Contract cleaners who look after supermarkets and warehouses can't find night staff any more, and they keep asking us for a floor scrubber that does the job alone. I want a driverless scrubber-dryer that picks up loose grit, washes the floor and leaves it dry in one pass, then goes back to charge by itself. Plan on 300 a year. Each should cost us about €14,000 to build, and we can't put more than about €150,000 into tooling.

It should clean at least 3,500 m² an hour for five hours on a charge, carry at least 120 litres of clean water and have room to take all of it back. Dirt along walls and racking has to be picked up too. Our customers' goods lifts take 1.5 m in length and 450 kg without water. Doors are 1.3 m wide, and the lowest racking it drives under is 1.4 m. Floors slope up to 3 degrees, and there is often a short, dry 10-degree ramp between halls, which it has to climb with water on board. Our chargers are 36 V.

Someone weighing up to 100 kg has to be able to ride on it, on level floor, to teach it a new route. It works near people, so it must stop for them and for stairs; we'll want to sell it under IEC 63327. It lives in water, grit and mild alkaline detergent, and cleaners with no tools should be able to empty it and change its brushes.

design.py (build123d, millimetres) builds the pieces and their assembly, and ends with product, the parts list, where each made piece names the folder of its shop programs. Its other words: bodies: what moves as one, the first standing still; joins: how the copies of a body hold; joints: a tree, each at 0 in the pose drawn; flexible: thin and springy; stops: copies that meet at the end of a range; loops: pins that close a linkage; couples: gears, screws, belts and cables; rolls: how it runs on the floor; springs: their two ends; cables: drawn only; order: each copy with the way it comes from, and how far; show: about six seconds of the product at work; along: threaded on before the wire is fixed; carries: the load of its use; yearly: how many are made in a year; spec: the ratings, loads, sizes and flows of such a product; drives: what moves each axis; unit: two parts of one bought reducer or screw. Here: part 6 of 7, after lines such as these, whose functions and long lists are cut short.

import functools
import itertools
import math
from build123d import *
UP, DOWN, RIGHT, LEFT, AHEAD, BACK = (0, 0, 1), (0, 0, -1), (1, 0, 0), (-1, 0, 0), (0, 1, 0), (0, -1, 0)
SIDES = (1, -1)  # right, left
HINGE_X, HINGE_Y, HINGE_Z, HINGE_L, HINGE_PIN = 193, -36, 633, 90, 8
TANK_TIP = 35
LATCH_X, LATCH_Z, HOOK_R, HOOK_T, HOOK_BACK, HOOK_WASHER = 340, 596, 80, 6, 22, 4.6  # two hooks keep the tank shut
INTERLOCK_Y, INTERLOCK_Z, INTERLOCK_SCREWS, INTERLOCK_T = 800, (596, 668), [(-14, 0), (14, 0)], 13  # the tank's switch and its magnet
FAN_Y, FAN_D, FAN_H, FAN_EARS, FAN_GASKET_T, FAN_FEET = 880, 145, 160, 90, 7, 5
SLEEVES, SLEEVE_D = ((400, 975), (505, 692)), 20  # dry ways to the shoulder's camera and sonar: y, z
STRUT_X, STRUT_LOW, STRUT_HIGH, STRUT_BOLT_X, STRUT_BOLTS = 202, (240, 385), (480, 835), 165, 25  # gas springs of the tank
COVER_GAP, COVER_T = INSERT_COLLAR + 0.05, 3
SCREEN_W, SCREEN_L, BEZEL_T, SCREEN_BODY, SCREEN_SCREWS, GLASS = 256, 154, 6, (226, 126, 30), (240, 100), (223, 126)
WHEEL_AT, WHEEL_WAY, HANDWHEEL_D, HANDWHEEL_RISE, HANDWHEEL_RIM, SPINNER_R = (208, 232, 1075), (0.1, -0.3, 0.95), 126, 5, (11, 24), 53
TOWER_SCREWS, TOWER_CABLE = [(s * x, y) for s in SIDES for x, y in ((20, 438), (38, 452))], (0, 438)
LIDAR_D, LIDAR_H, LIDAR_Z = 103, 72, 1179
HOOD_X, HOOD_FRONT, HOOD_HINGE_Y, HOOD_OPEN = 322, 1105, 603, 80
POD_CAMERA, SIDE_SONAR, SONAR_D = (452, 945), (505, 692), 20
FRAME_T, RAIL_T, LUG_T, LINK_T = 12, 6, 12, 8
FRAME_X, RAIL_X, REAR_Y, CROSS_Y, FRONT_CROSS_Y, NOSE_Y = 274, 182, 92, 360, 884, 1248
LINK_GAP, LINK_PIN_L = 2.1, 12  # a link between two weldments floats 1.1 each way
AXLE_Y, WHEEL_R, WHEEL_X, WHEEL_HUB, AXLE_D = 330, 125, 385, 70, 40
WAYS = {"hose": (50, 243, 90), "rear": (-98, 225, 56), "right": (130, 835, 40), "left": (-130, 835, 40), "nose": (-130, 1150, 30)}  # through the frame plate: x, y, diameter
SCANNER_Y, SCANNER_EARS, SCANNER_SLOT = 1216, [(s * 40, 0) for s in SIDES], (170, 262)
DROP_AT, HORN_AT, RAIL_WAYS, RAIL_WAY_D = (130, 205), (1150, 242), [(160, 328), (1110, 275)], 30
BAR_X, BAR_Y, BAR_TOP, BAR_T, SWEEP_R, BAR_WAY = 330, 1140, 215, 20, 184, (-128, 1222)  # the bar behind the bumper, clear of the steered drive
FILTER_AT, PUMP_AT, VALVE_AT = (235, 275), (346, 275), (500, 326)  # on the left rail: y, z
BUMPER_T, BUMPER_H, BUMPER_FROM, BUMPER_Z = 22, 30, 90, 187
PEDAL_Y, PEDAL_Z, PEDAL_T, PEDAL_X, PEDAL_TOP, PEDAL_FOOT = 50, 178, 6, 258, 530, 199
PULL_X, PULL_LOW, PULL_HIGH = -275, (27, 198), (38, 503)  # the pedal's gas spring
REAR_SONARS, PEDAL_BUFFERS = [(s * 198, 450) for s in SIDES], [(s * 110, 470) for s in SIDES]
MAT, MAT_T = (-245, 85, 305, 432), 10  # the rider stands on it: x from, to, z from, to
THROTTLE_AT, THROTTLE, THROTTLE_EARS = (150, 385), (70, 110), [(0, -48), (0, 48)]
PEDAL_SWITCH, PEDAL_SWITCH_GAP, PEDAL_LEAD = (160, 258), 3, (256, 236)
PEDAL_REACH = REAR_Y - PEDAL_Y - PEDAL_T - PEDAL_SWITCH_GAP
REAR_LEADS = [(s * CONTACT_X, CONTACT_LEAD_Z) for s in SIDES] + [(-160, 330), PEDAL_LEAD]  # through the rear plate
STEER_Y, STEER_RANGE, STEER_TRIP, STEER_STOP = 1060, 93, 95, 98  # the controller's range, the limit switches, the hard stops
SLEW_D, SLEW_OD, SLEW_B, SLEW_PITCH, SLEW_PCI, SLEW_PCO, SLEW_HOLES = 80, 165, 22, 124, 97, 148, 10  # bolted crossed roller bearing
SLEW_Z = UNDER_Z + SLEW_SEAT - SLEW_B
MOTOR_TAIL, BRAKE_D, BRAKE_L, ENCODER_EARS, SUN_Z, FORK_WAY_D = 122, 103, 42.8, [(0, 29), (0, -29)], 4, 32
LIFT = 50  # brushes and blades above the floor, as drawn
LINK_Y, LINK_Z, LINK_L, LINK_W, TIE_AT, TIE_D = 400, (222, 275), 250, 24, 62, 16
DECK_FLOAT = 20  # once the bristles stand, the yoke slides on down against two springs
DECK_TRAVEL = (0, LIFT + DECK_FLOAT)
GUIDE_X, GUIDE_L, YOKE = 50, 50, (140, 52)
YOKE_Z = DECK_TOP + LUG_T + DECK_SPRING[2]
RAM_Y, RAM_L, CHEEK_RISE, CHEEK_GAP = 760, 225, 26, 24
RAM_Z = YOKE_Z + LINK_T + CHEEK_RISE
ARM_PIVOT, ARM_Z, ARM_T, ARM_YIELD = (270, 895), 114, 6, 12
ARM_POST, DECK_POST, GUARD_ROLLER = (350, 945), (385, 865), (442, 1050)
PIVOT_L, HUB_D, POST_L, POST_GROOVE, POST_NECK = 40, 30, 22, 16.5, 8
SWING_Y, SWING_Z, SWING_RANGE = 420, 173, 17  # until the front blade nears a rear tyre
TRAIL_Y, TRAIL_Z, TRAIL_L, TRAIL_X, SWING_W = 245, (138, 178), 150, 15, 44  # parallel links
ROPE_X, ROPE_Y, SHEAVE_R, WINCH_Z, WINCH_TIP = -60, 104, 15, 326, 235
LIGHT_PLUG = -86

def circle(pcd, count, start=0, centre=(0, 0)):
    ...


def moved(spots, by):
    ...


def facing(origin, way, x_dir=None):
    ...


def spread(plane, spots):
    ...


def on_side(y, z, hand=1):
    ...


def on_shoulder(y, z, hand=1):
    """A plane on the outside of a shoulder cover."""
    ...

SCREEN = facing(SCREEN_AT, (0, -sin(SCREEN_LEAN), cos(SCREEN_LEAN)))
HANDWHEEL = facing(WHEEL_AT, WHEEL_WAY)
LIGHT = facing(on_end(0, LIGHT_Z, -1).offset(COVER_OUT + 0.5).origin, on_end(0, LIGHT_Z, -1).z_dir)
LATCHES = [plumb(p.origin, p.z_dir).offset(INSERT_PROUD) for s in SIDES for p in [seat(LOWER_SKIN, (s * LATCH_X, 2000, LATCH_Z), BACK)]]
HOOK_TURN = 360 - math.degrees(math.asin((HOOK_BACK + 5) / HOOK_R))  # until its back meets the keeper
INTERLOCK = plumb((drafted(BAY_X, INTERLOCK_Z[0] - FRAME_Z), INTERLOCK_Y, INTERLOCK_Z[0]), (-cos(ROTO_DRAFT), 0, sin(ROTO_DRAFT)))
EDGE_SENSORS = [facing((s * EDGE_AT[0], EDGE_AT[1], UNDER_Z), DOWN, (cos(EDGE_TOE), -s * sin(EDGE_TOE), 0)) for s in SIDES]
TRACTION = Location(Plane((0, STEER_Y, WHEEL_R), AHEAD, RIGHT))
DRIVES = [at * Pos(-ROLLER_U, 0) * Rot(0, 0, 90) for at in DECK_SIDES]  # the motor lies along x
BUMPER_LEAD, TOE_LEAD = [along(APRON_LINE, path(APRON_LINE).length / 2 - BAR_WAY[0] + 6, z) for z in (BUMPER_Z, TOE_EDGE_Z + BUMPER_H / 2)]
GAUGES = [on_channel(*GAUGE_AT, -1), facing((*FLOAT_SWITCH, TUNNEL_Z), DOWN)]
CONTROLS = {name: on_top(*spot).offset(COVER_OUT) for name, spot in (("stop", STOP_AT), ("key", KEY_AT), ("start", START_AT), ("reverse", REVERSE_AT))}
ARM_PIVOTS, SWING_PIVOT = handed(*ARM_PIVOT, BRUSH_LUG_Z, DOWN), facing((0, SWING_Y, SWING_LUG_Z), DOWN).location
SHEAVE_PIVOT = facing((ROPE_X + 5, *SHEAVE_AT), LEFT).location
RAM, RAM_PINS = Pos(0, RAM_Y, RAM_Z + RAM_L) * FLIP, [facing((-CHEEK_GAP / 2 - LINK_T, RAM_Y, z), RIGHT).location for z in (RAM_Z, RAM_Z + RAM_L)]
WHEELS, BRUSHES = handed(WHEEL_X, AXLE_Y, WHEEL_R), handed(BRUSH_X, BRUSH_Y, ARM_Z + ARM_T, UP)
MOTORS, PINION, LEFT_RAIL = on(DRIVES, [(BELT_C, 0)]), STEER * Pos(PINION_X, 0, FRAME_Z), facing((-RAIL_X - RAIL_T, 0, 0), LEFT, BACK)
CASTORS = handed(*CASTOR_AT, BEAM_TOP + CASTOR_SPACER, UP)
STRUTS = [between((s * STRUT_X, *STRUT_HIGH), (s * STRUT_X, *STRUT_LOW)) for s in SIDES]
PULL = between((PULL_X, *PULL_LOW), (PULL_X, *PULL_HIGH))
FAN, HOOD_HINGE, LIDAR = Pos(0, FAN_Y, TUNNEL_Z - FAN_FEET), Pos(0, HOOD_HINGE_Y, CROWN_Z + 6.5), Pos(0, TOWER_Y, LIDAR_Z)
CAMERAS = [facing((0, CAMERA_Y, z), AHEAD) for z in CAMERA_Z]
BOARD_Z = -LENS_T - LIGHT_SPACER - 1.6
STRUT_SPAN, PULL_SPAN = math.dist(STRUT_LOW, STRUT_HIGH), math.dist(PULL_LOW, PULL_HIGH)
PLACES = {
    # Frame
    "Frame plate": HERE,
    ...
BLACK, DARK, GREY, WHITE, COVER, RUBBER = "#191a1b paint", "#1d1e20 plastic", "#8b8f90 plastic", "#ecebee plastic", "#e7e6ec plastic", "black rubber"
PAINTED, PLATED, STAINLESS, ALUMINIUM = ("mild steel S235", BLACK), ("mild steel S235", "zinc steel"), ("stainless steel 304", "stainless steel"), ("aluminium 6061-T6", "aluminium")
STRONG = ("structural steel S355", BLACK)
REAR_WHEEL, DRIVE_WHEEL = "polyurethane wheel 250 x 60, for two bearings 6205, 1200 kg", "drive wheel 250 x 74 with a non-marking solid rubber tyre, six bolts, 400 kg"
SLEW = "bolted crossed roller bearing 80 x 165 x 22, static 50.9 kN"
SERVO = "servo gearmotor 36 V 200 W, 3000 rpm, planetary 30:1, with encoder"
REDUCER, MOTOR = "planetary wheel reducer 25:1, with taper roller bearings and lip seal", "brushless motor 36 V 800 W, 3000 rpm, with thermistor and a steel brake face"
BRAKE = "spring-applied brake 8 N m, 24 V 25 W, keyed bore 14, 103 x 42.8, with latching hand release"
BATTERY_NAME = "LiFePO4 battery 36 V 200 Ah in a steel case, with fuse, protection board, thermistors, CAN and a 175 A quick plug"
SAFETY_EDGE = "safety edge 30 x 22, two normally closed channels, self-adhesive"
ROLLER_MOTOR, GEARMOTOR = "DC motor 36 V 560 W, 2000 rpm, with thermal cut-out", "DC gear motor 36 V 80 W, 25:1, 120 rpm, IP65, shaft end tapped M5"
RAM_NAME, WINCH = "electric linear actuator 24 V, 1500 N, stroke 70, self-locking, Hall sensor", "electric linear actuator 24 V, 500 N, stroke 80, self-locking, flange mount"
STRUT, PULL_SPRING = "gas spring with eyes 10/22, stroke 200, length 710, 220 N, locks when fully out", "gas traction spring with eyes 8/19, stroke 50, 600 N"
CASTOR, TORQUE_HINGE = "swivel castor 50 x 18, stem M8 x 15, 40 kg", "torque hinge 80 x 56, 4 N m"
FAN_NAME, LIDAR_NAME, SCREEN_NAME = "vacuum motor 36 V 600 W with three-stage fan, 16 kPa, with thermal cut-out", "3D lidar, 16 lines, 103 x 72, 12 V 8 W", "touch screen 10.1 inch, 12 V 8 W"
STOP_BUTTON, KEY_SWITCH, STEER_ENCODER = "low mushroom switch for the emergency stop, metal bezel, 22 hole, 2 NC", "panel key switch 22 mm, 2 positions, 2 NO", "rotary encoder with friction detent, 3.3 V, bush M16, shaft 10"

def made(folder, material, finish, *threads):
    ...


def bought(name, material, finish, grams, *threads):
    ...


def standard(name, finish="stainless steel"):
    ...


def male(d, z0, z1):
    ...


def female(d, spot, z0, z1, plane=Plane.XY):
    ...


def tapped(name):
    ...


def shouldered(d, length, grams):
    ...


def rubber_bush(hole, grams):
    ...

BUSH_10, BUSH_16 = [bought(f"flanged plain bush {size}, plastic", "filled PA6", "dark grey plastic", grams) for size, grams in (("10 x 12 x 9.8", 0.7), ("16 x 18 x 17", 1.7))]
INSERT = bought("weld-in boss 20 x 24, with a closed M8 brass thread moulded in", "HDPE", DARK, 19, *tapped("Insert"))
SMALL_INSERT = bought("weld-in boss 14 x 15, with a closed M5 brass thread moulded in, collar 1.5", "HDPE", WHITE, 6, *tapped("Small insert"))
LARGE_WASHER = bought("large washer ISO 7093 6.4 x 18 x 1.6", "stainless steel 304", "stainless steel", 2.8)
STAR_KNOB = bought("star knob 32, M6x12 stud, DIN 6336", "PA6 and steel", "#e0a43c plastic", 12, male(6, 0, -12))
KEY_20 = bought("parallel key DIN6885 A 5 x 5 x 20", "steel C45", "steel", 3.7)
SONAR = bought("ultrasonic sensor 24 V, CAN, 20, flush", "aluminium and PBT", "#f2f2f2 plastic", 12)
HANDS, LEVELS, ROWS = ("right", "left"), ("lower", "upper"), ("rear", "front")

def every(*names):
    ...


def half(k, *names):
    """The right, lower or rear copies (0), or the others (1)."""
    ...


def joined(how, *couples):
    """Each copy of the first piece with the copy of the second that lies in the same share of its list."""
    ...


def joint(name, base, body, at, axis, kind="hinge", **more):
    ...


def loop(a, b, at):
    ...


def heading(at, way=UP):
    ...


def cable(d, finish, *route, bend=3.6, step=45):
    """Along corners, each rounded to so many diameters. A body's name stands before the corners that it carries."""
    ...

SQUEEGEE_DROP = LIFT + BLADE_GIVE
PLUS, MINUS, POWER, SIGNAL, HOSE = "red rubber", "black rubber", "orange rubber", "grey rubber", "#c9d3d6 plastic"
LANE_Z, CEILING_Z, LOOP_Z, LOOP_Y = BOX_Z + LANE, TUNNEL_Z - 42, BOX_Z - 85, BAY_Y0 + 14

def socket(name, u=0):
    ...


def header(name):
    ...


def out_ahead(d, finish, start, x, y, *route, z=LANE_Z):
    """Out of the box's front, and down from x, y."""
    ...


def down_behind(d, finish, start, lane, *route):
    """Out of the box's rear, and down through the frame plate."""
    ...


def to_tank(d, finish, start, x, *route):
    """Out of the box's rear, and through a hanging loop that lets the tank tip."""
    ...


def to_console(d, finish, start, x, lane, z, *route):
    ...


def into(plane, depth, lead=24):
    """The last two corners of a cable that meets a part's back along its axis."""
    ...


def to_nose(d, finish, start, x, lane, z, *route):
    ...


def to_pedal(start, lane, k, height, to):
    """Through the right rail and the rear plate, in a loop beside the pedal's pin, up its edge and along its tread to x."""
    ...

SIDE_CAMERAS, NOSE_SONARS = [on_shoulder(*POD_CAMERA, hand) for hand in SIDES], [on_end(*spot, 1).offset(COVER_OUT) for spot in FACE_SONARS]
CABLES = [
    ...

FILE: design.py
    down_behind(4, POWER, header("valve"), (-14, -10), 326, (-156, RAIL_WAYS[0][0], 326), (-232, RAIL_WAYS[0][0], 326), (-232, VALVE_AT[0] - 13, VALVE_AT[1])),
    down_behind(4, SIGNAL, header("tank empty"), (-20, -2), 324, (-160, RAIL_WAYS[0][0] - 7, 324), (-250, RAIL_WAYS[0][0] - 7, 324), *into(facing(GAUGES[0].origin, LEFT), 12, 30)),
    down_behind(4, SIGNAL, header("rear sonars"), (6, -14), 314, (REAR_LEADS[2][0], 135, REAR_LEADS[2][1]), (REAR_LEADS[2][0], 76, REAR_LEADS[2][1]), (REAR_LEADS[2][0], 76, 444), (10.4 - REAR_SONARS[0][0], 76, 444)),
    cable(4, SIGNAL, *[(s * (REAR_SONARS[0][0] - 12), 84, REAR_SONARS[0][1]) for s in SIDES]),
    down_behind(4, SIGNAL, header("left drop"), (-12, -19), 290, (10 - RAIL_X, DROP_AT[0], 270), (10 - RAIL_X, DROP_AT[0], DROP_AT[1] + 12)),
    down_behind(4, SIGNAL, header("right drop"), (2, -23), 305, (-70, 160, 305), (150, 160, 305), (RAIL_X - 10, DROP_AT[0], 280), (RAIL_X - 10, DROP_AT[0], DROP_AT[1] + 12)),
    to_nose(6, SIGNAL, socket("Computer", 38), -52, (5, 5), 328, (-20, 1160, 328), (-20, SCANNER_Y - 30, 328)),
    to_nose(4, SIGNAL, socket("Safety relay", -20), 36, (11, -2), 333, (-10, 1166, 333), (-10, SCANNER_Y - 30, 333)),
    to_nose(4, SIGNAL, header("left drop"), 84, (-7, -4), 330, *[EDGE_SENSORS[1].from_local_coords((0, v, 18)) for v in (32, 14)]),
    to_nose(4, SIGNAL, header("right drop"), 118, (5, -7), 318, (-90, 1174, 318), (70, 1174, 318), *[EDGE_SENSORS[0].from_local_coords((0, v, 24)) for v in (32, 14)]),
    to_nose(4, POWER, header("horn"), 26, (-3, -11), 310, (-90, 1176, 310), (140, 1176, 310), (150, *RAIL_WAYS[1]), (205, *RAIL_WAYS[1]), (205, *circle(44, 1, 140, HORN_AT)[0])),
    to_nose(4, SIGNAL, socket("Safety relay", 4), 44, (-5, 7), 250, (*BAR_WAY, 250), (*BAR_WAY, BUMPER_Z), BUMPER_LEAD.origin),
    cable(4, SIGNAL, BUMPER_LEAD.origin - Vector(0, 0, 2.5), BUMPER_LEAD.offset(-20).origin - Vector(0, 0, 2.5), TOE_LEAD.offset(-20).origin, TOE_LEAD.origin),
    out_ahead(4, SIGNAL, socket("Safety relay", 24), 152, 742, (152, 742, INTERLOCK_Z[0] + 14), *[INTERLOCK.from_local_coords((u, 14, 8)) for u in (58, 22)]),
    # Pedal
    to_pedal(socket("Safety relay", 18), (16, -6), 0, 11, (MAT[1], MAT[2] + 12)),
    to_pedal(header("pedal"), (21, 3), 1, 18, (THROTTLE_AT[0] + THROTTLE[0] / 2, THROTTLE_AT[1])),
    down_behind(4, SIGNAL, header("pedal"), (14, -16), 310, (-60, 182, 310), (140, 182, 310), (PEDAL_SWITCH[0], 150, PEDAL_SWITCH[1]), (PEDAL_SWITCH[0], REAR_Y + 28, PEDAL_SWITCH[1])),
    # Recovery tank
    to_tank(8, POWER, socket("Cleaning drive", 14), 84, (110, 740, CEILING_Z), (110, FAN_Y, 745), (46.5, FAN_Y, 745)),
    to_tank(4, SIGNAL, header("tank full"), 124, (124, 250, CEILING_Z + 22), (-60, 260, CEILING_Z + 22), (-60, 560, CEILING_Z), *into(facing(GAUGES[1].origin, UP), 12, 30)),
    *[to_tank(4, SIGNAL, socket("Computer", u), x, (x, 700, CEILING_Z), (x - 55, 860, CEILING_Z), (x - 55, 1000, CEILING_Z), *into(at, 0, 60)) for u, x, at in zip((-66, -60), (-150, -145), CAMERAS)],
    to_tank(4, SIGNAL, header("front sonars"), 136, (150, 1000, CEILING_Z), *into(NOSE_SONARS[0], 12, 60)),
    cable(4, SIGNAL, "tank", *[at.offset(-8).origin - Vector(s * 9.9, 0, 0) for s, at in zip(SIDES, NOSE_SONARS)]),
    *[to_tank(4, SIGNAL, header(f"{hand} sonar"), x, (s * 160, 262, CEILING_Z), (s * 165, 520, 780), (s * 200, SIDE_SONAR[0], 755), (s * 200, *SIDE_SONAR), on_shoulder(*SIDE_SONAR, s).offset(-12).origin) for s, hand, x in zip(SIDES, HANDS, (146, 100))],
    # Console
    to_console(6, SIGNAL, socket("Computer", -52), -138, 1, 1010, (*TOWER_CABLE, 1010), (*TOWER_CABLE, LIDAR_Z)),
    to_console(6, SIGNAL, socket("Computer", -44), -131, 7, 990, *into(SCREEN, SCREEN_BODY[2], 60)),
    to_console(5, SIGNAL, socket("Safety relay", -2), -28, 4, 1000, *into(CONTROLS["stop"], 45, 40)),
    cable(4, SIGNAL, "tank", *into(spread(CONTROLS["stop"], [(6, 0)])[0], 45, 20)[::-1], *into(spread(CONTROLS["start"], [(4, 0)])[0], 30, 20)),  # the reset
    to_console(4, POWER, socket("Key relay", 15), -36, 8, 995, *into(spread(CONTROLS["key"], [(0, 5)])[0], 40, 30)),
    to_console(4, SIGNAL, header("switches"), 112, 5, 990, *into(CONTROLS["key"], 40, 30)),
    cable(4, SIGNAL, "tank", *into(CONTROLS["key"].shift_origin(CONTROLS["key"].from_local_coords((0, -5, 0))), 40, 20)[::-1], *into(CONTROLS["start"], 30, 20)),
    to_console(4, SIGNAL, header("handwheel"), 118, 0, 990, *into(HANDWHEEL, 34, 30)),
    cable(4, SIGNAL, "tank", *into(HANDWHEEL.shift_origin(HANDWHEEL.from_local_coords((0, 8, 0))), 34, 20)[::-1], *into(CONTROLS["reverse"], 30, 30)),
    to_console(4, POWER, header("lamp"), 94, 6, 985, (LIGHT_PLUG, 200, 975), LIGHT.from_local_coords((LIGHT_PLUG, 0, BOARD_Z))),
    *[to_console(4, SIGNAL, socket("Computer", u), x, lane, 1000, (s * 190, *SLEEVES[0]), (s * (on_side(*SLEEVES[0]).origin.X + 22), *SLEEVES[0]), *into(Plane(at.offset(-8).origin, z_dir=at.y_dir), 9.9, 14)) for s, u, x, lane, at in zip(SIDES, (-36, -30), (-124, -118), (2, 3), SIDE_CAMERAS)],
]

product = {
    "name": "Driverless scrubber-dryer",
    "yearly": 300,
    "pieces": {
        "Frame plate": made("frame_plate", *STRONG),
        "Rail": made("rail", *PAINTED),
        "Rear plate": made("rear_plate", *PAINTED),
        "Cross plate": made("cross_plate", *PAINTED),
        "Front cross plate": made("front_cross_plate", *PAINTED),
        "Bumper bar": made("bumper_bar", *PAINTED),
        "Axle": made("axle", *STRONG),
        "Link pad": made("link_pad", *PAINTED),
        "Swing lug": made("swing_lug", *PAINTED),
        "Sheave hanger": made("sheave_hanger", *PAINTED),
        "Strut lug": made("strut_lug", *PAINTED),
        "Pull lug": made("pull_lug", *PAINTED),
        "Pedal cheek": made("pedal_cheek", *PAINTED),
        "Pedal ledge": made("pedal_ledge", *PAINTED),
        "Rear grommet": rubber_bush(WAYS["rear"][2] + 3, 5),
        "Deck grommet": rubber_bush(WAYS["right"][2] + 3, 3.5),
        "Nose grommet": rubber_bush(WAYS["nose"][2] + 3, 2.6),
        "Hose grommet": rubber_bush(WAYS["hose"][2] + 3, 9),
        "Rail grommet": rubber_bush(RAIL_WAY_D, 1.9),
        "Lead grommet": rubber_bush(12, 0.6),
        "Rear wheel": bought(REAR_WHEEL, "cast iron", GREY, 6200),
        "Rear tyre": bought(REAR_WHEEL, "polyurethane", GREY, 1050),
        "Wheel bearing outer ring": standard("BEARING 6205"),
        "Wheel bearing inner ring": standard("BEARING 6205"),
        "Axle cap": made("axle_cap", *PLATED),
        "Axle screw": standard("ISO7380 M10x20"),
        "Slew outer ring": bought(SLEW, "bearing steel", "ground steel", 1479),
        "Slew inner ring": bought(SLEW, "bearing steel", "ground steel", 1121, *tapped("Slew inner ring")),
        "Slew screw": standard("ISO4762 M5x25"),
        "Steering gear": made("steering_gear", "steel C45", "blackened steel"),
        "Fork top": made("fork_top", *PAINTED),
        "Fork leg": made("fork_leg", *PAINTED),
        "Fork grommet": rubber_bush(FORK_WAY_D, 3),
        "Fork screw": standard("ISO4762 M5x50"),
        "Quill": made("quill", *ALUMINIUM),
        "Steering flag": made("steering_flag", *PLATED),
        "Quill screw": standard("ISO4762 M5x25"),
        "Encoder ring": bought("magnetic encoder ring 81, bore 40, absolute", "stainless steel", "blackened steel", 190),
        "Encoder reader": bought("magnetic encoder reader, absolute 18 bit, 24 V, with bracket", "aluminium", DARK, 60),
        "Reader screw": standard("ISO4762 M4x12"),
        "Limit switch": bought("inductive proximity switch 24 V, range 4, block 30 x 14 x 12", "PBT", "#e07a10 plastic", 25),
        "Limit screw": standard("ISO4762 M4x20"),
        "Stop screw": standard("ISO4762 M8x12"),
        "Steering servo": bought(SERVO, "aluminium and steel", DARK, 2300, *tapped("Steering servo")),
        "Servo shaft": bought(SERVO, "steel", "ground steel", 105, *tapped("Servo shaft")),
        "Servo screw": standard("ISO4762 M5x20"),
        "Pinion": made("pinion", "steel C45", "blackened steel"),
        "Pinion key": bought("parallel key DIN6885 A 5 x 5 x 25", "steel C45", "steel", 4.7),
        "Pinion washer": bought("large washer 5.3 x 20 x 1.5", "steel", "zinc steel", 3.4),
        "Pinion screw": standard("ISO4762 M5x12"),
        "Reducer case": bought(REDUCER, "ductile iron", DARK, 3600, *tapped("Reducer case")),

        "Reducer output": bought(REDUCER, "steel", "ground steel", 2700, *tapped("Reducer output")),
        "Reducer sun": bought(REDUCER, "steel", "ground steel", 65),
        "Reducer screw": standard("ISO4762 M8x25"),
        "Traction motor": bought(MOTOR, "aluminium, iron and copper", DARK, 2900, *tapped("Traction motor")),
        "Traction rotor": bought(MOTOR, "steel and magnets", "ground steel", 1500),
        "Traction key": KEY_20,
        "Motor screw": standard("ISO4762 M6x16"),
        "Brake": bought(BRAKE, "steel", "zinc steel", 1400, *tapped("Brake")),
        "Brake hub": bought(BRAKE, "steel and friction lining", "blackened steel", 160),
        "Brake key": bought("parallel key DIN6885 A 5 x 5 x 18", "steel C45", "steel", 3.3),
        "Brake screw": standard("ISO4762 M5x50"),
        "Wheel encoder": bought("incremental encoder 1024 lines, 5 V, hollow shaft 14", "aluminium", DARK, 70),
        "Encoder screw": standard("ISO4762 M3x8"),
        "Drive rim": bought(DRIVE_WHEEL, "cast iron", DARK, 4300),
        "Drive tyre": bought(DRIVE_WHEEL, "rubber NR", "#8b8f90 rubber", 1300),
        "Wheel screw": standard("ISO4762 M8x20"),
        "Pedal": made("pedal", "structural steel S355", "#23241f paint"),
        "Knuckle": made("knuckle", *PAINTED),
        "Pedal crank": made("pedal_crank", *PAINTED),
        "Throttle pad": made("throttle_pad", "mild steel S235", "#23241f paint"),
        "Throttle": bought("foot throttle 24 V, Hall sensor 0 to 10 V, spring return, IP67", "PA6 and steel", DARK, 180),
        "Throttle screw": standard("ISO7380 M4x8"),
        "Pedal mat": bought("non-slip safety switch mat 330 x 127 x 10, two channels, self-adhesive", "rubber NBR", RUBBER, 520),
        "Pedal switch": bought("inductive proximity switch 24 V, range 5, M18 x 1", "brass and PBT", "nickel", 55, male(18, -28, PEDAL_REACH)),
        "Pedal switch nut": bought("panel nut M18 x 1", "brass", "nickel", 8, female(18, (0, 0), 0, 4)),
        "Pedal bush": BUSH_10,
        "Pedal pin": shouldered(10, LINK_PIN_L, 21),
        "Pedal spring tube": bought(PULL_SPRING, "steel", BLACK, 160),
        "Pedal spring rod": bought(PULL_SPRING, "steel", "chrome", 70),
        "Crank pin": shouldered(8, 10, 11),
        "Pull pin": shouldered(8, 10, 11),
        "Pedal buffer": bought("rubber stop buffer 20 x 36, stud M6", "rubber", RUBBER, 16, male(6, 0, -6)),
        "Rear sonar": bought("ultrasonic sensor 24 V, CAN, 18 x 41, stud M8", "aluminium and PBT", "#9a9a96 plastic", 30, male(8, 0, -6)),
        "Contact block": made("contact_block", "acetal (POM)", DARK),
        "Contact block screw": standard("ISO4762 M4x16"),
        "Contact pad": made("contact_pad", "brass C260", "#cfc3a2 metal"),
        "Contact screw": standard("ISO10642 M4x16"),
        "Cable lug": bought("angled crimp cable lug 10 mm2, M5", "copper", "tin", 5),
        "Lug screw": standard("ISO7380 M5x6"),
        "Charging socket": bought("shrouded two-pole charging socket 50 A, M32", "PA6 and brass", DARK, 60, male(32, 0, -14)),
        "Socket nut": bought("hex lock nut M32x1.5, 36 across flats, 4 high", "brass", "nickel", 11, female(32, (0, 0), 0, 4)),
        "Cowl": made("cowl", "ABS", "#25272d plastic"),
        "Cowl screw": standard("ISO7380 M5x8"),
        "Swing arm": made("swing_arm", *PAINTED),
        "Swing hub": made("pivot_hub", *PAINTED),
        "Swing cheek": made("swing_cheek", *PAINTED),
        "Swing bush": BUSH_16,
        "Swing pin": shouldered(16, PIVOT_L, 110),
        "Swing nut": standard("ISO4035 M12"),
        "Trail link": made("trail_link", *PAINTED),
        "Trail tie": made("trail_tie", *PAINTED),
        "Trail bush": BUSH_10,
        "Trail pin": shouldered(10, LINK_PIN_L, 21),
        "Carrier pin": shouldered(10, LINK_PIN_L, 21),
        "Carrier": made("carrier", *PAINTED),
        "Carrier cheek": made("carrier_cheek", *PAINTED),
        "Rope eye": bought("eye bolt M6 x 6", "stainless steel 304", "stainless steel", 20, male(6, 0, -6)),
        "Sheave": made("sheave", "acetal (POM)", "white plastic"),
        "Sheave pin": shouldered(10, 10, 20),
        "Rope keeper": shouldered(8, 10, 11),
        "Squeegee actuator": bought(WINCH, "aluminium and steel", "aluminium", 850),
        "Squeegee actuator rod": bought(WINCH, "stainless steel", "chrome", 170),
        "Actuator screw": standard("ISO4762 M6x12"),
        "Beam": made("beam", "stainless steel 304", "#3a3c3e paint"),
        "Rear wall": made("rear_wall", "stainless steel 304", "#3a3c3e paint"),
        "Front wall": made("front_wall", "stainless steel 304", "#3a3c3e paint"),
        "Beam end": made("beam_end", "stainless steel 304", "#3a3c3e paint"),
        "Rear blade": made("rear_blade", "rubber NR", "#8e2a35 rubber"),
        "Blade pin": bought("spring pin ISO 8752 4 x 8", "stainless steel 304", "stainless steel", 0.5),
        "Front blade": made("front_blade", "rubber NR", "#8e2a35 rubber"),
        "Rear band": made("rear_band", *STAINLESS),
        "Front band": made("front_band", *STAINLESS),
        "Band clamp": made("band_clamp", *STAINLESS),
        "Clamp screw": standard("ISO4762 M6x30"),
        "Band screw": standard("ISO7380 M5x12"),
        "Port gasket": made("port_gasket", "foam", RUBBER),
        "Port washer": standard("ISO7089 M5"),
        "Port": made("port", "HDPE", DARK),
        "Port stub": made("port_stub", "HDPE", DARK),
        "Port screw": standard("ISO7380 M5x12"),
        "Squeegee knob": bought("four-lobe knob 50, M8 x 14 stud", "PA6 and steel", "#e0a43c plastic", 32, male(8, 0, -14)),
        "End roller": bought("buffer wheel 88 x 20, bore 10", "polyurethane", "#e2bb2d plastic", 130),
        "End roller pin": shouldered(10, 20, 27),
        "Castor plate": made("castor_plate", *PAINTED),
        "Castor spacer": bought("spacer sleeve 6.4 x 13 x 14", "steel", "blackened steel", 11),
        "Castor screw": standard("ISO7380 M6x25"),
        "Castor stem": bought(CASTOR, "steel", "zinc steel", 35, male(8, 0, 15)),
        "Castor fork": bought(CASTOR, "steel", "zinc steel", 70),
        "Castor wheel": bought(CASTOR, "rubber and PP", "#4c4b4c plastic", 35),
        "Castor nut": standard("ISO7040 M8", "blackened steel"),
        "Deck hood": made("deck_hood", *STAINLESS),
        "Deck side": made("deck_side", *STAINLESS),
        "Spray bar": made("spray_bar", *STAINLESS),
        "Spray nipple": made("spray_nipple", *STAINLESS),
        "Deck lug": made("deck_lug", *STAINLESS),
        "Brush lug": made("brush_lug", *STAINLESS, female(6, DECK_POST, 0, LUG_T)),
        "Tray hanger": made("tray_hanger", *STAINLESS),
        "Tray rail": made("tray_rail", *STAINLESS),
        "Tray": made("tray", *STAINLESS),
        "Tray knob": STAR_KNOB,
        "Bearing housing": made("bearing_housing", *ALUMINIUM),
        "Housing screw": standard("ISO7380 M6x12"),
        "Drive bearing outer ring": standard("BEARING 6002"),
        "Drive bearing inner ring": standard("BEARING 6002"),
        "Roller shaft": made("roller_shaft", *STAINLESS),
        "Drive hub": made("drive_hub", *ALUMINIUM),
        "Hub pin": bought("spring pin ISO 8752 5 x 50", "stainless steel 304", "stainless steel", 5),
        "Roller key": KEY_20,
        "Roller pulley": bought("timing pulley HTD 5M, 50 teeth, 15 mm belt, bore 15, keyway", "aluminium 6061", "aluminium", 270, *tapped("Roller pulley")),
        "Roller set screw": standard("ISO4026 M4x6"),
        "Roller motor": bought(ROLLER_MOTOR, "steel and magnets", BLACK, 2900, *tapped("Roller motor")),
        "Roller rotor": bought(ROLLER_MOTOR, "iron and copper", "ground steel", 2100),
        "Roller motor screw": standard("ISO7380 M6x16"),
        "Motor key": bought("parallel key DIN6885 A 3 x 3 x 20", "steel C45", "steel", 1.4),
        "Motor pulley": bought("timing pulley HTD 5M, 20 teeth, 15 mm belt, bore 10, keyway", "aluminium 6061", "aluminium", 41, *tapped("Motor pulley")),
        "Motor set screw": standard("ISO4026 M4x6"),
        "Belt": {**bought("timing belt HTD 5M, 15 wide, endless, 450 long, 90 teeth", "rubber", RUBBER, 23), "flexible": True},
        "Belt guard": made("belt_guard", "ABS", DARK),
        "Guard screw": standard("ISO7380 M5x8"),
        "Roller brush": bought("roller brush 140 x 800, nylon bristles, hexagon core 55", "PP and nylon", "#d8d8d0 plastic", 2400),
        "Idler plate": made("idler_plate", *STAINLESS),
        "Idler stub": made("idler_stub", *STAINLESS),
        "Idler hub": made("idler_hub", *ALUMINIUM),
        "Idler bearing outer ring": standard("BEARING 6002"),
        "Idler bearing inner ring": standard("BEARING 6002"),
        "Idler washer": LARGE_WASHER,
        "Idler screw": standard("ISO7380 M6x12"),
        "Idler knob": STAR_KNOB,
        "Skirt spacer": made("skirt_spacer", *STAINLESS, male(6, -1.6, -6)),
        "Side skirt": made("side_skirt", "rubber NR", "#2a2622 rubber"),
        "Skirt strip": made("skirt_strip", *PAINTED),
        "Skirt screw": bought("knurled thumb screw DIN 653 M5 x 12", "stainless steel 304", "stainless steel", 12, male(5, 0, -12)),
        "Deck link": made("deck_link", *PAINTED),
        "Deck tie": made("deck_tie", *PAINTED),
        "Deck bush": BUSH_10,
        "Link pin": shouldered(10, LINK_PIN_L, 21),
        "Deck pin": shouldered(10, LINK_PIN_L, 21),
        "Spring seat": made("spring_seat", *STAINLESS),
        "Spring sleeve": bought("spacer sleeve 10.5 x 20 x 22", "PA6", WHITE, 6),
        "Deck spring": made("deck_spring", "stainless spring steel 301", "stainless steel"),
        "Guide pin": shouldered(10, GUIDE_L, 45),
        "Yoke": made("yoke", *PAINTED),
        "Yoke cheek": made("ram_cheek", *PAINTED),
        "Yoke pin": shouldered(10, 40, 39),
        "Yoke washer": standard("ISO7089 M8"),
        "Yoke nut": standard("ISO7040 M8"),
        "Portal": made("portal", *PAINTED),
        "Portal cheek": made("ram_cheek", *PAINTED),
        "Portal screw": standard("ISO4762 M8x20"),
        "Portal pin": shouldered(10, 40, 39),
        "Portal washer": standard("ISO7089 M8"),
        "Portal nut": standard("ISO7040 M8"),
        "Deck actuator": bought(RAM_NAME, "aluminium and steel", "aluminium", 900),
        "Deck actuator rod": bought(RAM_NAME, "steel", "chrome", 280),
        "Brush arm": made("brush_arm", *PAINTED, female(6, moved([ARM_POST], (-ARM_PIVOT[0], -ARM_PIVOT[1]))[0], 0, ARM_T)),
        "Arm hub": made("pivot_hub", *PAINTED),
        "Arm bush": BUSH_16,
        "Arm pin": shouldered(16, PIVOT_L, 110),
        "Arm nut": standard("ISO4035 M12"),
        "Arm post": made("post", *STAINLESS, male(6, -1.6, -6)),
        "Deck post": made("post", *STAINLESS, male(6, -1.6, -6)),
        "Arm spring": made("arm_spring", "stainless spring steel 301", "stainless steel"),
        "Brush gearmotor": bought(GEARMOTOR, "steel", BLACK, 1650, *tapped("Brush gearmotor")),
        "Gearmotor shaft": bought(GEARMOTOR, "steel", "ground steel", 50, *tapped("Gearmotor shaft")),
        "Gearmotor screw": standard("ISO7380 M5x16"),
        "Brush hub": made("brush_hub", *ALUMINIUM),
        "Brush pin": bought("spring pin ISO 8752 4 x 24", "stainless steel 304", "stainless steel", 1.5),
        "Side brush": bought("side brush 410, nylon bristles", "PP and nylon", "#171514 plastic", 520),
        "Brush drive pin": bought("spring pin ISO 8752 6 x 14", "stainless steel 304", "stainless steel", 2),
        "Brush knob": bought("star knob 25, M5x15 stud, DIN 6336", "PA6 and stainless steel", "#e0a43c plastic", 7, male(5, 0, -15)),
        "Guard roller": bought("buffer wheel 60 x 20, bore 10", "polyurethane", DARK, 60),
        "Guard roller pin": shouldered(10, 20, 27),
        "Guard roller nut": standard("ISO4032 M8"),
        "Clean tank": made("clean_tank", "HDPE", "#1c1e1e plastic"),
        "Lower insert": INSERT,
        "Switch insert": SMALL_INSERT,
        "Tank switch": bought("coded magnetic safety switch 24 V, two channels, range 8", "PBT", "#c9242b plastic", 45),
        "Switch screw": standard("ISO7380 M5x20"),
        "Tank hook": made("tank_hook", *PLATED),
        "Hook washer": bought("rubber friction washer 10 x 20 x 4.6", "rubber EPDM", RUBBER, 1.3),
        "Hook pin": shouldered(10, 10, 20),
        "Tank screw": standard("ISO4762 M8x25"),
        "Filler neck": made("filler_neck", "HDPE", "#1c1e1e plastic"),
        "Filler cap": bought("push-on filler cap 60, vented", "TPE", "#26282c plastic", 35),
        "Rest pad": bought("push-in rubber bumper 30 x 3", "rubber EPDM", RUBBER, 4),
        "Clean level switch": bought("side-entry level switch 24 V with rubber bung 16", "PP and rubber EPDM", WHITE, 20),
        "Drain plug": bought("rubber drain bung 20 with grip", "rubber EPDM", RUBBER, 10),
        "Water tap": bought("ball valve with rubber tank bung 20 and hose tail 12", "PP and rubber EPDM", "#2b5fa8 plastic", 40),
        "Water filter": bought("inline water strainer 80 mesh, hose tails 12", "PP", "white plastic", 120),
        "Pump": bought("diaphragm pump 24 V 20 W, 3 L/min, with thermal cut-out", "PP and steel", DARK, 620),
        "Water valve": bought("solenoid valve 24 V 6 W, normally closed, hose tails 12", "PA6 and copper", DARK, 140),
        "Drop sensor": bought("infrared drop sensor 24 V", "ABS", DARK, 25),
        "Horn": bought("sounder 24 V 30 mA, 95 dB, IP65", "ABS", DARK, 45),
        "Rail screw": standard("ISO7380 M4x8"),
        "Drop screw": standard("ISO7380 M4x8"),
        "Scanner": bought("2D lidar 270 degrees with two field outputs, 12 V 4 W, with flange", "aluminium and PC", DARK, 250),
        "Scanner screw": standard("ISO4762 M4x12"),
        "Edge sensor": bought("time-of-flight distance switch 24 V, range 2 m, with a slanted foot", "ABS", DARK, 35),
        "Edge sensor screw": standard("ISO4762 M4x12"),
        "Lower leaf right": made("lower_leaf_right", "PA12", DARK),
        "Lower leaf left": made("lower_leaf_left", "PA12", DARK),
        "Lower leaf washer": standard("ISO7089 M8"),
        "Lower leaf screw": standard("ISO7380 M8x20", "blackened steel"),
        "Hinge pin": shouldered(HINGE_PIN, HINGE_L, 43),
        "Hinge washer": standard("ISO7089 M6"),
        "Hinge nut": standard("ISO7040 M6"),
        "Skirt bracket": made("skirt_bracket", *PAINTED),
        "Bracket screw": standard("ISO7380 M8x16"),
        "Nose screw": standard("ISO7380 M8x16"),
        "Side door": made("side_door", *PAINTED),
        "Apron": made("apron", *PAINTED),
        "Door screw": standard("ISO7380 M5x8", "blackened steel"),
        "Bumper": bought(SAFETY_EDGE, "rubber EPDM", RUBBER, 650),
        "Toe edge": bought(SAFETY_EDGE, "rubber EPDM", RUBBER, 200),
        "Battery": bought(BATTERY_NAME, "cells and steel", "#2b3f66 paint", 74000, *tapped("Battery")),
        "Battery screw": standard("ISO4762 M8x16"),
        "Battery plug": bought(BATTERY_NAME, "PC and copper", "#8b8f90 plastic", 150),
        "Silencer": bought("exhaust silencer 80 x 420, foam-lined, with funnel, foot and outlet 40", "PP and foam", DARK, 480),
        "Silencer screw": standard("ISO4762 M6x12"),
        "Damper": bought("rubber buffer mount 25 x 20 M6, stud 10 and tapped hole", "rubber and steel", RUBBER, 24, male(6, 0, -10), *tapped("Damper")),
        "Box": made("box", "aluminium 5052-H32", "aluminium"),
        "Box screw": standard("ISO7380 M6x10"),
        "Box nut": standard("CLINCH M4"),
        "Cable entry": bought("slit cable entry 150 x 36, push-in", "rubber EPDM", RUBBER, 24),
        "Box lid": made("box_lid", "aluminium 5052-H32", "aluminium"),
        "Lid screw": standard("ISO7380 M4x6"),
        "Standoff": standard("STANDOFF M3x8"),
        "Controller board": made("controller_board", "FR4", "green"),
        "Board screw": standard("ISO7380 M3x6"),
        "Computer": bought("fanless navigation computer 12 V 45 W", "aluminium and electronics", DARK, 1100, *tapped("Computer")),
        "Traction drive": bought("brushless servo drive 36 V, 25 A, 60 A peak, CAN", "aluminium and electronics", "aluminium", 520, *tapped("Traction drive")),
        "Cleaning drive": bought("five-channel motor driver 36 V, 3 x 25 A and 2 x 5 A, CAN", "aluminium and electronics", "aluminium", 680, *tapped("Cleaning drive")),
        "Steering drive": bought("servo drive 36 V, 8 A, 20 A peak, CAN", "aluminium and electronics", "aluminium", 260, *tapped("Steering drive")),
        "Converter 24 V": bought("DC converter 36 V to 24 V 10 A", "aluminium and electronics", "aluminium", 280, *tapped("Converter 24 V")),
        "Converter 12 V": bought("DC converter 36 V to 12 V 10 A", "aluminium and electronics", "aluminium", 280, *tapped("Converter 12 V")),
        "Fuse block": bought("fuse block with main fuse 125 A and eight branch fuses, and a minus bar", "aluminium and electronics", DARK, 220, *tapped("Fuse block")),
        "Charge diode": bought("ideal diode 60 A, 60 V", "aluminium and electronics", "aluminium", 110, *tapped("Charge diode")),
        "Key relay": bought("off-delay relay 36 V 30 A, 30 s", "aluminium and electronics", DARK, 90, *tapped("Key relay")),
        "Drive fuses": bought("holder with three bolt-down fuses 58 V, of 60, 80 and 25 A, and a minus bar", "aluminium and electronics", DARK, 190, *tapped("Drive fuses")),
        "Contactor": bought("DC contactor 150 A, coil 24 V", "aluminium and electronics", DARK, 420, *tapped("Contactor")),
        "Safety relay": bought("programmable safety relay 24 V, six two-channel inputs, monitored manual reset, muting", "aluminium and electronics", "#d9b81c plastic", 210, *tapped("Safety relay")),
        "Router": bought("wireless router and Ethernet switch 12 V 5 W", "aluminium and electronics", DARK, 160, *tapped("Router")),
        "Inertial unit": bought("inertial measuring unit 12 V", "aluminium and electronics", "aluminium", 40, *tapped("Inertial unit")),
        "Unit screw": standard("ISO7380 M4x8"),
        "Recovery tank": made("recovery_tank", "HDPE", "#e6e5e2 plastic"),
        "Upper insert": {**INSERT, "finish": WHITE},
        "Small insert": SMALL_INSERT,
        "Lid insert": bought("weld-in boss 14 x 15, with a closed M5 brass thread moulded in, collar 3.5", "HDPE", WHITE, 7.5, *tapped("Lid insert")),
        "Standpipe": made("standpipe", "HDPE", WHITE),
        "Conduit": made("conduit", "HDPE", WHITE),
        "Camera sleeve": made("camera_sleeve", "HDPE", WHITE),
        "Sonar sleeve": made("sonar_sleeve", "HDPE", WHITE),
        "Short stay": made("short_stay", "HDPE", WHITE),
        "Long stay": made("long_stay", "HDPE", WHITE),
        "Clean-out bung": bought("rubber inspection bung 100 with sunk grip", "rubber EPDM", RUBBER, 75),
        "Drain spigot": made("drain_spigot", "HDPE", WHITE),
        "Drain hose": bought("corrugated drain hose 35 bore, with cuffs and cap", "rubber EPDM", "#18181a rubber", 420),
        "Hose clamp": bought("worm-drive hose clamp 32 to 50, band 9", "stainless steel 304", "stainless steel", 20),
        "Hose clip": bought("snap-in pipe clip 42, one hole", "PA6", DARK, 6),
        "Clip screw": standard("ISO7380 M5x10"),
        "Float valve": bought("float shut-off with ball, cage and mesh demister, rubber collar for pipe 50", "PP and rubber EPDM", "#2b5fa8 plastic", 110),
        "Basket": bought("strainer basket 110, rubber collar for pipe 50", "PP and rubber EPDM", "#2b5fa8 plastic", 70),
        "Inlet elbow": bought("push-on rubber elbow 50", "rubber EPDM", RUBBER, 60),
        "Full level switch": bought("upright level switch 24 V, stem 110, with rubber bung 16", "PP and rubber EPDM", WHITE, 24),
        "Fan gasket": made("fan_gasket", "foam", RUBBER),
        "Fan": bought(FAN_NAME, "steel and copper", "zinc steel", 1900),
        "Fan rotor": bought(FAN_NAME, "aluminium and steel", "aluminium", 800),
        "Fan screw": standard("ISO4762 M8x25"),
        "Exhaust elbow": bought("push-on rubber elbow 40", "rubber EPDM", RUBBER, 70),
        "Lid gasket": made("lid_gasket", "foam", RUBBER),
        "Tank lid": made("tank_lid", "acrylic", "clear"),
        "Deflector": made("deflector", "acrylic", "clear"),
        "Lid knob": bought("star knob 25, M5x15 stud, DIN 6336", "PA6 and stainless steel", "#e0a43c plastic", 7, male(5, 0, -15)),
        "Upper leaf right": made("upper_leaf_right", "PA12", WHITE),
        "Upper leaf left": made("upper_leaf_left", "PA12", WHITE),
        "Upper leaf washer": standard("ISO7089 M8"),
        "Upper leaf screw": standard("ISO7380 M8x30", "#ecebee paint"),
        "Keeper": shouldered(10, 20, 27),
        "Switch magnet": bought("coded magnet for the safety switch", "PBT and ferrite", "#c9242b plastic", 50),
        "Magnet screw": standard("ISO7380 M5x20"),
        "Strut bracket": made("strut_bracket", *PLATED),
        "Strut bracket screw": standard("ISO4762 M8x20"),
        "Strut tube": bought(STRUT, "steel", BLACK, 230),
        "Strut rod": bought(STRUT, "steel", "chrome", 260),
        "Upper strut pin": shouldered(8, 10, 11),
        "Strut nut": standard("ISO4032 M6"),
        "Lower strut pin": shouldered(8, 10, 11),
        "Camera bracket": made("camera_bracket", "aluminium 5052-H32", "aluminium"),
        "Camera bracket screw": standard("ISO7380 M8x16"),
        "Camera": bought("colour and depth camera 90 x 25 x 25, USB", "aluminium and glass", DARK, 72, *tapped("Camera")),
        "Camera screw": standard("ISO7380 M3x8"),
        "Grab handle": bought("bridge handle, 20 round, for M8", "aluminium", "aluminium", 110),
        "Handle screw": standard("ISO4762 M8x20"),
        "Console": made("console", "ABS", COVER),
        "Front face": made("front_face", "ABS", COVER),
        "Shoulder right": made("shoulder_right", "ABS", COVER),
        "Shoulder left": made("shoulder_left", "ABS", COVER),
        "Cover screw": standard("ISO7380 M5x12"),
        "Face washer": bought("sealing washer 5 x 11 x 1", "rubber EPDM", RUBBER, 0.1),
        "Face screw": standard("ISO7380 M5x12"),
        "Front sonar": SONAR,
        "Side sonar": SONAR,
        "Side camera": bought("time-of-flight and colour camera 20, flush, USB", "aluminium and glass", DARK, 15),
        "Hood": made("hood", "ABS", COVER),
        "Hood hinge": bought(TORQUE_HINGE, "zinc", WHITE, 72),
        "Hood hinge leaf": bought(TORQUE_HINGE, "zinc", WHITE, 72),
        "Hinge screw": standard("ISO7380 M5x16"),
        "Hood screw": standard("ISO7380 M4x12"),
        "Hood nut": standard("ISO10511 M4"),
        "Tower": made("tower", "ABS", COVER),
        "Tower screw": standard("ISO4762 M4x12"),
        "Tower nut": standard("ISO10511 M4"),
        "Lidar": bought(LIDAR_NAME, "aluminium", "aluminium", 380, *tapped("Lidar base")),
        "Lidar window": bought(LIDAR_NAME, "PC", "#143245 plastic", 350),
        "Lidar cap": bought(LIDAR_NAME, "aluminium", "aluminium", 100),
        "Lidar washer": LARGE_WASHER,
        "Lidar screw": standard("ISO7380 M6x12"),
        "Screen": bought(SCREEN_NAME, "aluminium", "#101012 paint", 750, *tapped("Screen")),
        "Screen glass": bought(SCREEN_NAME, "glass", "#8ba3d6 plastic", 70),
        "Screen screw": standard("ISO7380 M3x8"),
        "Light lens": made("light_lens", "acrylic", "#7fd4ff plastic"),
        "Light spacer": bought("spacer sleeve 3.2 x 6 x 8", "PA6", WHITE, 0.2),
        "Light board": made("light_board", "FR4", "white"),
        "Light screw": standard("ISO7380 M3x16"),
        "Stop button": bought(STOP_BUTTON, "zinc and PA6", "chrome", 50, male(22, 0, -16)),
        "Stop button head": bought(STOP_BUTTON, "PA6", "#c9242b plastic", 10),
        "Key switch": bought(KEY_SWITCH, "zinc and PA6", "chrome", 55, male(22, 0, -16)),
        "Key": bought(KEY_SWITCH, "brass and PP", "#e8452a plastic", 8),
        "Start button": bought("panel push button 16 mm, 24 V, 2 NO", "PA6", "#3a3b40 plastic", 12, male(16, 0, -16)),
        "Direction switch": bought("lever switch 16 mm, 24 V, forward - off - reverse", "PA6", DARK, 16, male(16, 0, -16)),
        "Large panel nut": bought("panel nut M22 x 1.5", "brass", "nickel", 6, female(22, (0, 0), 0, 4)),
        "Small panel nut": bought("panel nut M16 x 1", "brass", "nickel", 2.5, female(16, (0, 0), 0, 3)),
        "Handwheel encoder": bought(STEER_ENCODER, "aluminium", DARK, 70, male(16, -COVER_T, HANDWHEEL_RISE - 1)),
        "Handwheel shaft": bought(STEER_ENCODER, "stainless steel", "stainless steel", 25, *tapped("Handwheel shaft")),
        "Handwheel": made("handwheel", "ABS", "#c3c7c4 plastic"),
        "Handwheel washer": bought("large washer 5.3 x 20 x 1.5", "steel", "blackened steel", 3.4),
        "Handwheel screw": standard("ISO7380 M5x10"),
        "Spinner": bought("spinner knob 30, tapped M5", "zinc", "chrome", 100, female(5, (0, 0), 0, 10)),
        "Spinner screw": standard("ISO7380 M5x10"),
    },
    "bodies": {
        "frame": ["Frame plate-1"],
        **{f"{hand} rear wheel": half(k, "Rear wheel", "Rear tyre", "Wheel bearing outer ring") for k, hand in enumerate(HANDS)},
        "fork": every("Slew inner ring", "Steering gear", "Fork top", "Fork leg", "Fork grommet", "Fork screw", "Quill", "Steering flag", "Quill screw", "Encoder ring", "Reducer case", "Reducer screw",
            "Traction motor", "Motor screw", "Brake", "Brake screw", "Wheel encoder", "Encoder screw"),
        "pinion": every("Servo shaft", "Pinion", "Pinion key", "Pinion washer", "Pinion screw"),
        "drive wheel": every("Reducer output", "Drive rim", "Drive tyre", "Wheel screw"),
        "traction rotor": every("Reducer sun", "Traction rotor", "Traction key", "Brake hub", "Brake key"),
        "pedal": every("Pedal", "Knuckle", "Pedal crank", "Pedal pin", "Crank pin", "Throttle pad", "Throttle", "Throttle screw", "Pedal mat"),
        "pedal spring": every("Pedal spring tube"),
        "pedal spring rod": every("Pedal spring rod"),
        "swing arm": every("Swing arm", "Swing hub", "Swing cheek", "Swing bush", "Trail pin"),
        **{f"{height} trail link": half(k, "Trail link", "Trail tie", "Trail bush") for k, height in enumerate(LEVELS)},
        "squeegee": every("Carrier pin", "Carrier", "Carrier cheek", "Rope eye", "Beam", "Rear wall", "Front wall", "Beam end", "Rear blade", "Blade pin", "Front blade", "Rear band", "Front band", "Band clamp",
            "Clamp screw", "Band screw", "Port gasket", "Port washer", "Port", "Port stub", "Port screw", "Squeegee knob", "End roller pin", "Castor plate", "Castor spacer", "Castor screw",
            "Castor stem", "Castor nut"),
        "sheave": every("Sheave"),
        "winch rod": every("Squeegee actuator rod"),
        **{f"{hand} end roller": half(k, "End roller") for k, hand in enumerate(HANDS)},
        **{f"{hand} castor": half(k, "Castor fork") for k, hand in enumerate(HANDS)},
        **{f"{hand} castor wheel": half(k, "Castor wheel") for k, hand in enumerate(HANDS)},
        "deck": every("Deck hood", "Deck side", "Spray bar", "Spray nipple", "Deck lug", "Brush lug", "Tray hanger", "Tray rail", "Tray", "Tray knob", "Bearing housing", "Housing screw",
            "Drive bearing outer ring", "Roller motor", "Roller motor screw", "Belt", "Belt guard", "Guard screw", "Idler plate", "Idler stub", "Idler bearing inner ring", "Idler washer", "Idler screw",
            "Idler knob", "Skirt spacer", "Side skirt", "Skirt strip", "Skirt screw", "Deck pin", "Spring seat", "Spring sleeve", "Deck spring", "Guide pin", "Arm pin", "Arm nut", "Deck post", "Arm spring"),
        "yoke": every("Yoke", "Yoke cheek", "Yoke pin", "Yoke washer", "Yoke nut"),
        **{f"{row} roller": half(k, "Drive bearing inner ring", "Roller shaft", "Drive hub", "Hub pin", "Roller key", "Roller pulley", "Roller set screw", "Roller brush", "Idler hub",
            "Idler bearing outer ring") for k, row in enumerate(ROWS)},
        **{f"{row} roller rotor": half(k, "Roller rotor", "Motor key", "Motor pulley", "Motor set screw") for k, row in enumerate(ROWS)},
        **{f"{height} deck link": half(k, "Deck link", "Deck tie", "Deck bush") for k, height in enumerate(LEVELS)},
        "deck actuator": every("Deck actuator"),
        "deck actuator rod": every("Deck actuator rod"),
        **{f"{hand} brush arm": half(k, "Brush arm", "Arm hub", "Arm bush", "Arm post", "Brush gearmotor", "Gearmotor screw", "Guard roller pin", "Guard roller nut") for k, hand in enumerate(HANDS)},
        **{f"{hand} side brush": half(k, "Gearmotor shaft", "Brush hub", "Brush pin", "Side brush", "Brush drive pin", "Brush knob") for k, hand in enumerate(HANDS)},
        **{f"{hand} guard roller": half(k, "Guard roller") for k, hand in enumerate(HANDS)},
        "tank": every("Recovery tank", "Upper insert", "Small insert", "Lid insert", "Standpipe", "Conduit", "Camera sleeve", "Sonar sleeve", "Drain spigot", "Drain hose", "Hose clamp", "Hose clip",
            "Clip screw", "Float valve", "Basket", "Inlet elbow", "Full level switch", "Fan gasket", "Fan", "Fan screw", "Lid gasket", "Tank lid", "Lid knob", "Upper leaf right", "Upper leaf left",
            "Upper leaf washer", "Upper leaf screw", "Strut bracket", "Strut bracket screw", "Upper strut pin", "Strut nut", "Camera bracket", "Camera bracket screw", "Camera", "Camera screw",
            "Grab handle", "Handle screw", "Console", "Front face", "Shoulder right", "Shoulder left", "Cover screw", "Face washer", "Face screw", "Front sonar", "Side sonar", "Side camera",
            "Hood hinge", "Hinge screw", "Tower", "Tower screw", "Tower nut", "Lidar", "Lidar window", "Lidar cap", "Lidar washer", "Lidar screw", "Screen", "Screen glass", "Screen screw", "Light lens",
            "Light spacer", "Light board", "Light screw", "Stop button", "Stop button head", "Key switch", "Key", "Start button", "Direction switch", "Large panel nut", "Small panel nut",
            "Handwheel encoder", "Short stay", "Long stay", "Clean-out bung", "Exhaust elbow", "Deflector", "Keeper", "Switch magnet", "Magnet screw"),
        **{f"{hand} hook": half(k, "Tank hook") for k, hand in enumerate(HANDS)},
        "fan rotor": every("Fan rotor"),
        **{f"{hand} strut": half(k, "Strut tube") for k, hand in enumerate(HANDS)},
        **{f"{hand} strut rod": half(k, "Strut rod") for k, hand in enumerate(HANDS)},
        "hood": every("Hood", "Hood hinge leaf", "Hood screw", "Hood nut"),
        "handwheel": every("Handwheel shaft", "Handwheel", "Handwheel washer", "Handwheel screw", "Spinner", "Spinner screw"),
    },
    "joins": [
        # MIG fillet welds in steel, TIG in stainless steel, hot-gas welds in polyethylene. Every screw in a metal thread gets medium threadlocker, except the hand knobs.
        *joined("weld", *[(name, "Frame plate") for name in ("Rail", "Rear plate", "Cross plate", "Front cross plate", "Sheave hanger", "Strut lug")], ("Rail", "Axle"), ("Rail", "Rear plate"), ("Rail", "Cross plate"), ("Rail", "Front cross plate"), ("Rail", "Bumper bar"), ("Link pad", "Rail"), ("Swing lug", "Cross plate"), ("Pull lug", "Rear plate"), ("Pedal cheek", "Rear plate")),
        *[[f"Pedal cheek-{n + 1}", f"Pedal ledge-{n % 2 + 1}", "weld"] for n in range(4)],
        *joined("weld", ("Fork leg", "Fork top"), ("Knuckle", "Pedal"), ("Pedal crank", "Pedal"), ("Swing hub", "Swing arm"), ("Swing cheek", "Swing arm"), ("Trail link", "Trail tie"), ("Carrier cheek", "Carrier"), ("Rear wall", "Beam"), ("Front wall", "Beam"), ("Beam end", "Beam"), ("Band clamp", "Rear band"), ("Throttle pad", "Pedal")),
        *joined("weld", *[(name, "Deck hood") for name in ("Deck side", "Deck lug", "Brush lug", "Tray hanger", "Spray nipple", "Spring seat")], ("Tray hanger", "Tray rail"), ("Deck side", "Spray bar"), ("Spray nipple", "Spray bar"), ("Idler stub", "Idler plate"), ("Deck link", "Deck tie"), ("Yoke cheek", "Yoke"), ("Portal cheek", "Portal"), ("Arm hub", "Brush arm")),
        *joined("weld", ("Port stub", "Port"), ("Filler neck", "Clean tank"), *[(name, "Recovery tank") for name in ("Standpipe", "Conduit", "Camera sleeve", "Sonar sleeve", "Drain spigot", "Short stay", "Long stay")]),
        *joined("press", ("Wheel bearing outer ring", "Rear wheel"), ("Drive bearing outer ring", "Bearing housing"), ("Drive bearing inner ring", "Roller shaft"), ("Idler bearing outer ring", "Idler hub"), ("Hub pin", "Drive hub"), ("Brush pin", "Brush hub"), ("Brush drive pin", "Brush hub"), ("Reducer sun", "Traction rotor"), ("Brake hub", "Traction rotor"), ("Blade pin", "Rear wall")),
        *joined("press", *[(f"{way} grommet", "Frame plate") for way in ("Rear", "Deck", "Nose", "Hose")], ("Lead grommet", "Rear plate"), ("Fork grommet", "Fork leg"), ("Cable entry", "Box")),
        *[[f"Rail grommet-{n}", f"Rail-{k}", "press"] for n, k in ((1, 2), (2, 1))],
        *joined("press", ("Pedal bush", "Pedal cheek"), ("Swing bush", "Swing hub"), ("Trail bush", "Trail link"), ("Deck bush", "Deck link"), ("Arm bush", "Arm hub")),
        *joined("press", ("Box nut", "Box"), ("Standoff", "Box")),  # self-clinching: the sheet flows into their shanks
        *joined("weld", ("Lower insert", "Clean tank"), ("Switch insert", "Clean tank"), *[(f"{kind} insert", "Recovery tank") for kind in ("Upper", "Small", "Lid")]),  # spun in: boss and wall fuse all round
        *joined("press", *[(name, "Clean tank") for name in ("Rest pad", "Clean level switch", "Water tap", "Drain plug")], ("Full level switch", "Recovery tank"), ("Clean-out bung", "Recovery tank"), ("Exhaust elbow", "Fan"), ("Filler cap", "Filler neck"), ("Drain hose", "Drain spigot")),
        ["Float valve-1", "Standpipe-1", "press"], ["Basket-1", "Standpipe-2", "press"], ["Inlet elbow-1", "Standpipe-2", "press"], ["Drain hose-1", "Hose clip-1", "snap"], ["Hose clamp-1", "Drain hose-1", "clamp"],
        *joined("glue", ("Lid gasket", "Tank lid"), ("Fan gasket", "Fan"), ("Port gasket", "Beam"), ("Light lens", "Console"), ("Screen glass", "Screen"), ("Encoder ring", "Quill"), ("Front sonar", "Front face"), ("Bumper", "Apron")),
        *joined("glue", ("Toe edge", "Apron"), ("Pedal mat", "Pedal"), ("Deflector", "Tank lid"), ("Skirt strip", "Side skirt")),
        *[[f"{sensor}-{k + 1}", f"Shoulder {hand}-1", "glue"] for sensor in ("Side sonar", "Side camera") for k, hand in enumerate(HANDS)],
    ],
    "joints": [
        joint("steering", "frame", "fork", (0, STEER_Y, SLEW_Z + SLEW_B / 2), UP, range=[-STEER_RANGE, STEER_RANGE]),
        joint("pinion", "frame", "pinion", PINION, UP),
        joint("traction", "fork", "drive wheel", TRACTION, LEFT),
        joint("traction rotor", "fork", "traction rotor", TRACTION * Pos(0, 0, MOTOR_TAIL - 10), LEFT),
        *[joint(f"{hand} rear wheel", "frame", f"{hand} rear wheel", WHEELS[k] * Pos(0, 0, WHEEL_HUB / 2), LEFT) for k, hand in enumerate(HANDS)],
        *[joint(f"{height} deck link", "frame", f"{height} deck link", (0, LINK_Y, z), RIGHT) for height, z in zip(LEVELS, LINK_Z)],
        joint("deck", "lower deck link", "deck", (0, LINK_Y + LINK_L, LINK_Z[0]), RIGHT),
        joint("deck actuator", "frame", "deck actuator", RAM, RIGHT),
        joint("deck lift", "deck actuator", "deck actuator rod", RAM * Pos(0, 0, RAM_L / 2), DOWN, "slide", range=list(DECK_TRAVEL)),
        joint("deck float", "deck", "yoke", (0, RAM_Y, YOKE_Z + LINK_T / 2), DOWN, "slide", range=[0, DECK_FLOAT], after={"deck lift": LIFT}),
        *[joint(f"{row} roller", "deck", f"{row} roller", DRIVES[k], heading(DRIVES[k])) for k, row in enumerate(ROWS)],
        *[joint(f"{row} roller rotor", "deck", f"{row} roller rotor", MOTORS[k] * Pos(0, 0, -15), heading(DRIVES[k])) for k, row in enumerate(ROWS)],
        *[joint(f"{hand} brush arm", "deck", f"{hand} brush arm", ARM_PIVOTS[k] * Pos(0, 0, PIVOT_L / 2), (0, 0, SIDES[k]), range=[0, ARM_YIELD]) for k, hand in enumerate(HANDS)],
        *[joint(f"{hand} side brush", f"{hand} brush arm", f"{hand} side brush", BRUSHES[k], (0, 0, SIDES[k])) for k, hand in enumerate(HANDS)],
        *[joint(f"{hand} guard roller", f"{hand} brush arm", f"{hand} guard roller", PLACES["Guard roller"][k] * Pos(0, 0, 10), UP) for k, hand in enumerate(HANDS)],
        joint("squeegee swing", "frame", "swing arm", SWING_PIVOT * Pos(0, 0, PIVOT_L / 2), UP, range=[-SWING_RANGE, SWING_RANGE], after={"squeegee lift": LIFT}, holds_by="load"),  # it trails; raised, it hangs plumb on its rope
        *[joint(f"{height} trail link", "swing arm", f"{height} trail link", (0, TRAIL_Y, z), RIGHT) for height, z in zip(LEVELS, TRAIL_Z)],
        joint("squeegee", "lower trail link", "squeegee", (0, TRAIL_Y - TRAIL_L, TRAIL_Z[0]), RIGHT),
        joint("squeegee lift", "frame", "winch rod", (ROPE_X, WINCH_TIP + 60, WINCH_Z), BACK, "slide", range=[0, SQUEEGEE_DROP]),  # the rest of the stroke of 80 slackens the rope, for the swing
        joint("sheave", "frame", "sheave", SHEAVE_PIVOT * Pos(0, 0, 5), RIGHT),
        *[joint(f"{hand} castor", "squeegee", f"{hand} castor", CASTORS[k] * Pos(0, 0, -8), UP) for k, hand in enumerate(HANDS)],
        *[joint(f"{hand} castor wheel", f"{hand} castor", f"{hand} castor wheel", PLACES["Castor wheel"][k], LEFT) for k, hand in enumerate(HANDS)],
        *[joint(f"{hand} end roller", "squeegee", f"{hand} end roller", PLACES["End roller"][k] * Pos(0, 0, 10), UP) for k, hand in enumerate(HANDS)],
        joint("pedal", "frame", "pedal", (0, PEDAL_Y, PEDAL_Z), RIGHT, range=[0, 90], holds_by=every("Pedal spring tube", "Pedal spring rod")),
        joint("pedal spring", "pedal", "pedal spring", PULL, RIGHT),
        joint("pedal spring rod", "pedal spring", "pedal spring rod", PULL * Pos(0, 0, PULL_SPAN - 94), heading(PULL), "slide"),
        *[joint(f"{hand} hook", "frame", f"{hand} hook", LATCHES[k].offset(HOOK_T / 2).origin, LATCHES[k].z_dir, range=[0, HOOK_TURN], holds_by=half(k, "Hook washer", "Tank hook")) for k, hand in enumerate(HANDS)],
        joint("tank", "frame", "tank", (0, HINGE_Y, HINGE_Z), RIGHT, range=[0, TANK_TIP], after={f"{hand} hook": 180 for hand in HANDS}, holds_by=half(0, "Strut tube", "Strut rod")),  # unhooked and empty, it lifts with 90 N, and the struts lock it open
        *[joint(f"{hand} strut", "tank", f"{hand} strut", STRUTS[k], RIGHT) for k, hand in enumerate(HANDS)],
        *[joint(f"{hand} strut rod", f"{hand} strut", f"{hand} strut rod", STRUTS[k] * Pos(0, 0, 286), heading(STRUTS[k]), "slide") for k, hand in enumerate(HANDS)],
        joint("hood", "tank", "hood", HOOD_HINGE, RIGHT, range=[0, HOOD_OPEN], holds_by=every("Hood hinge", "Hood hinge leaf")),
        joint("handwheel", "tank", "handwheel", HANDWHEEL.origin, HANDWHEEL.z_dir, holds_by=every("Handwheel encoder", "Handwheel shaft")),
        joint("fan", "tank", "fan rotor", FAN * Pos(0, 0, -100), UP),
    ],
    "loops": [
        loop("upper deck link", "deck", (0, LINK_Y + LINK_L, LINK_Z[1])),
        loop("deck actuator rod", "yoke", (0, RAM_Y, RAM_Z)),
        loop("upper trail link", "squeegee", (0, TRAIL_Y - TRAIL_L, TRAIL_Z[1])),
        loop("pedal spring rod", "frame", (PULL_X, *PULL_HIGH)),
        *[loop(f"{hand} strut rod", "frame", (s * STRUT_X, *STRUT_LOW)) for s, hand in zip(SIDES, HANDS)],
    ],
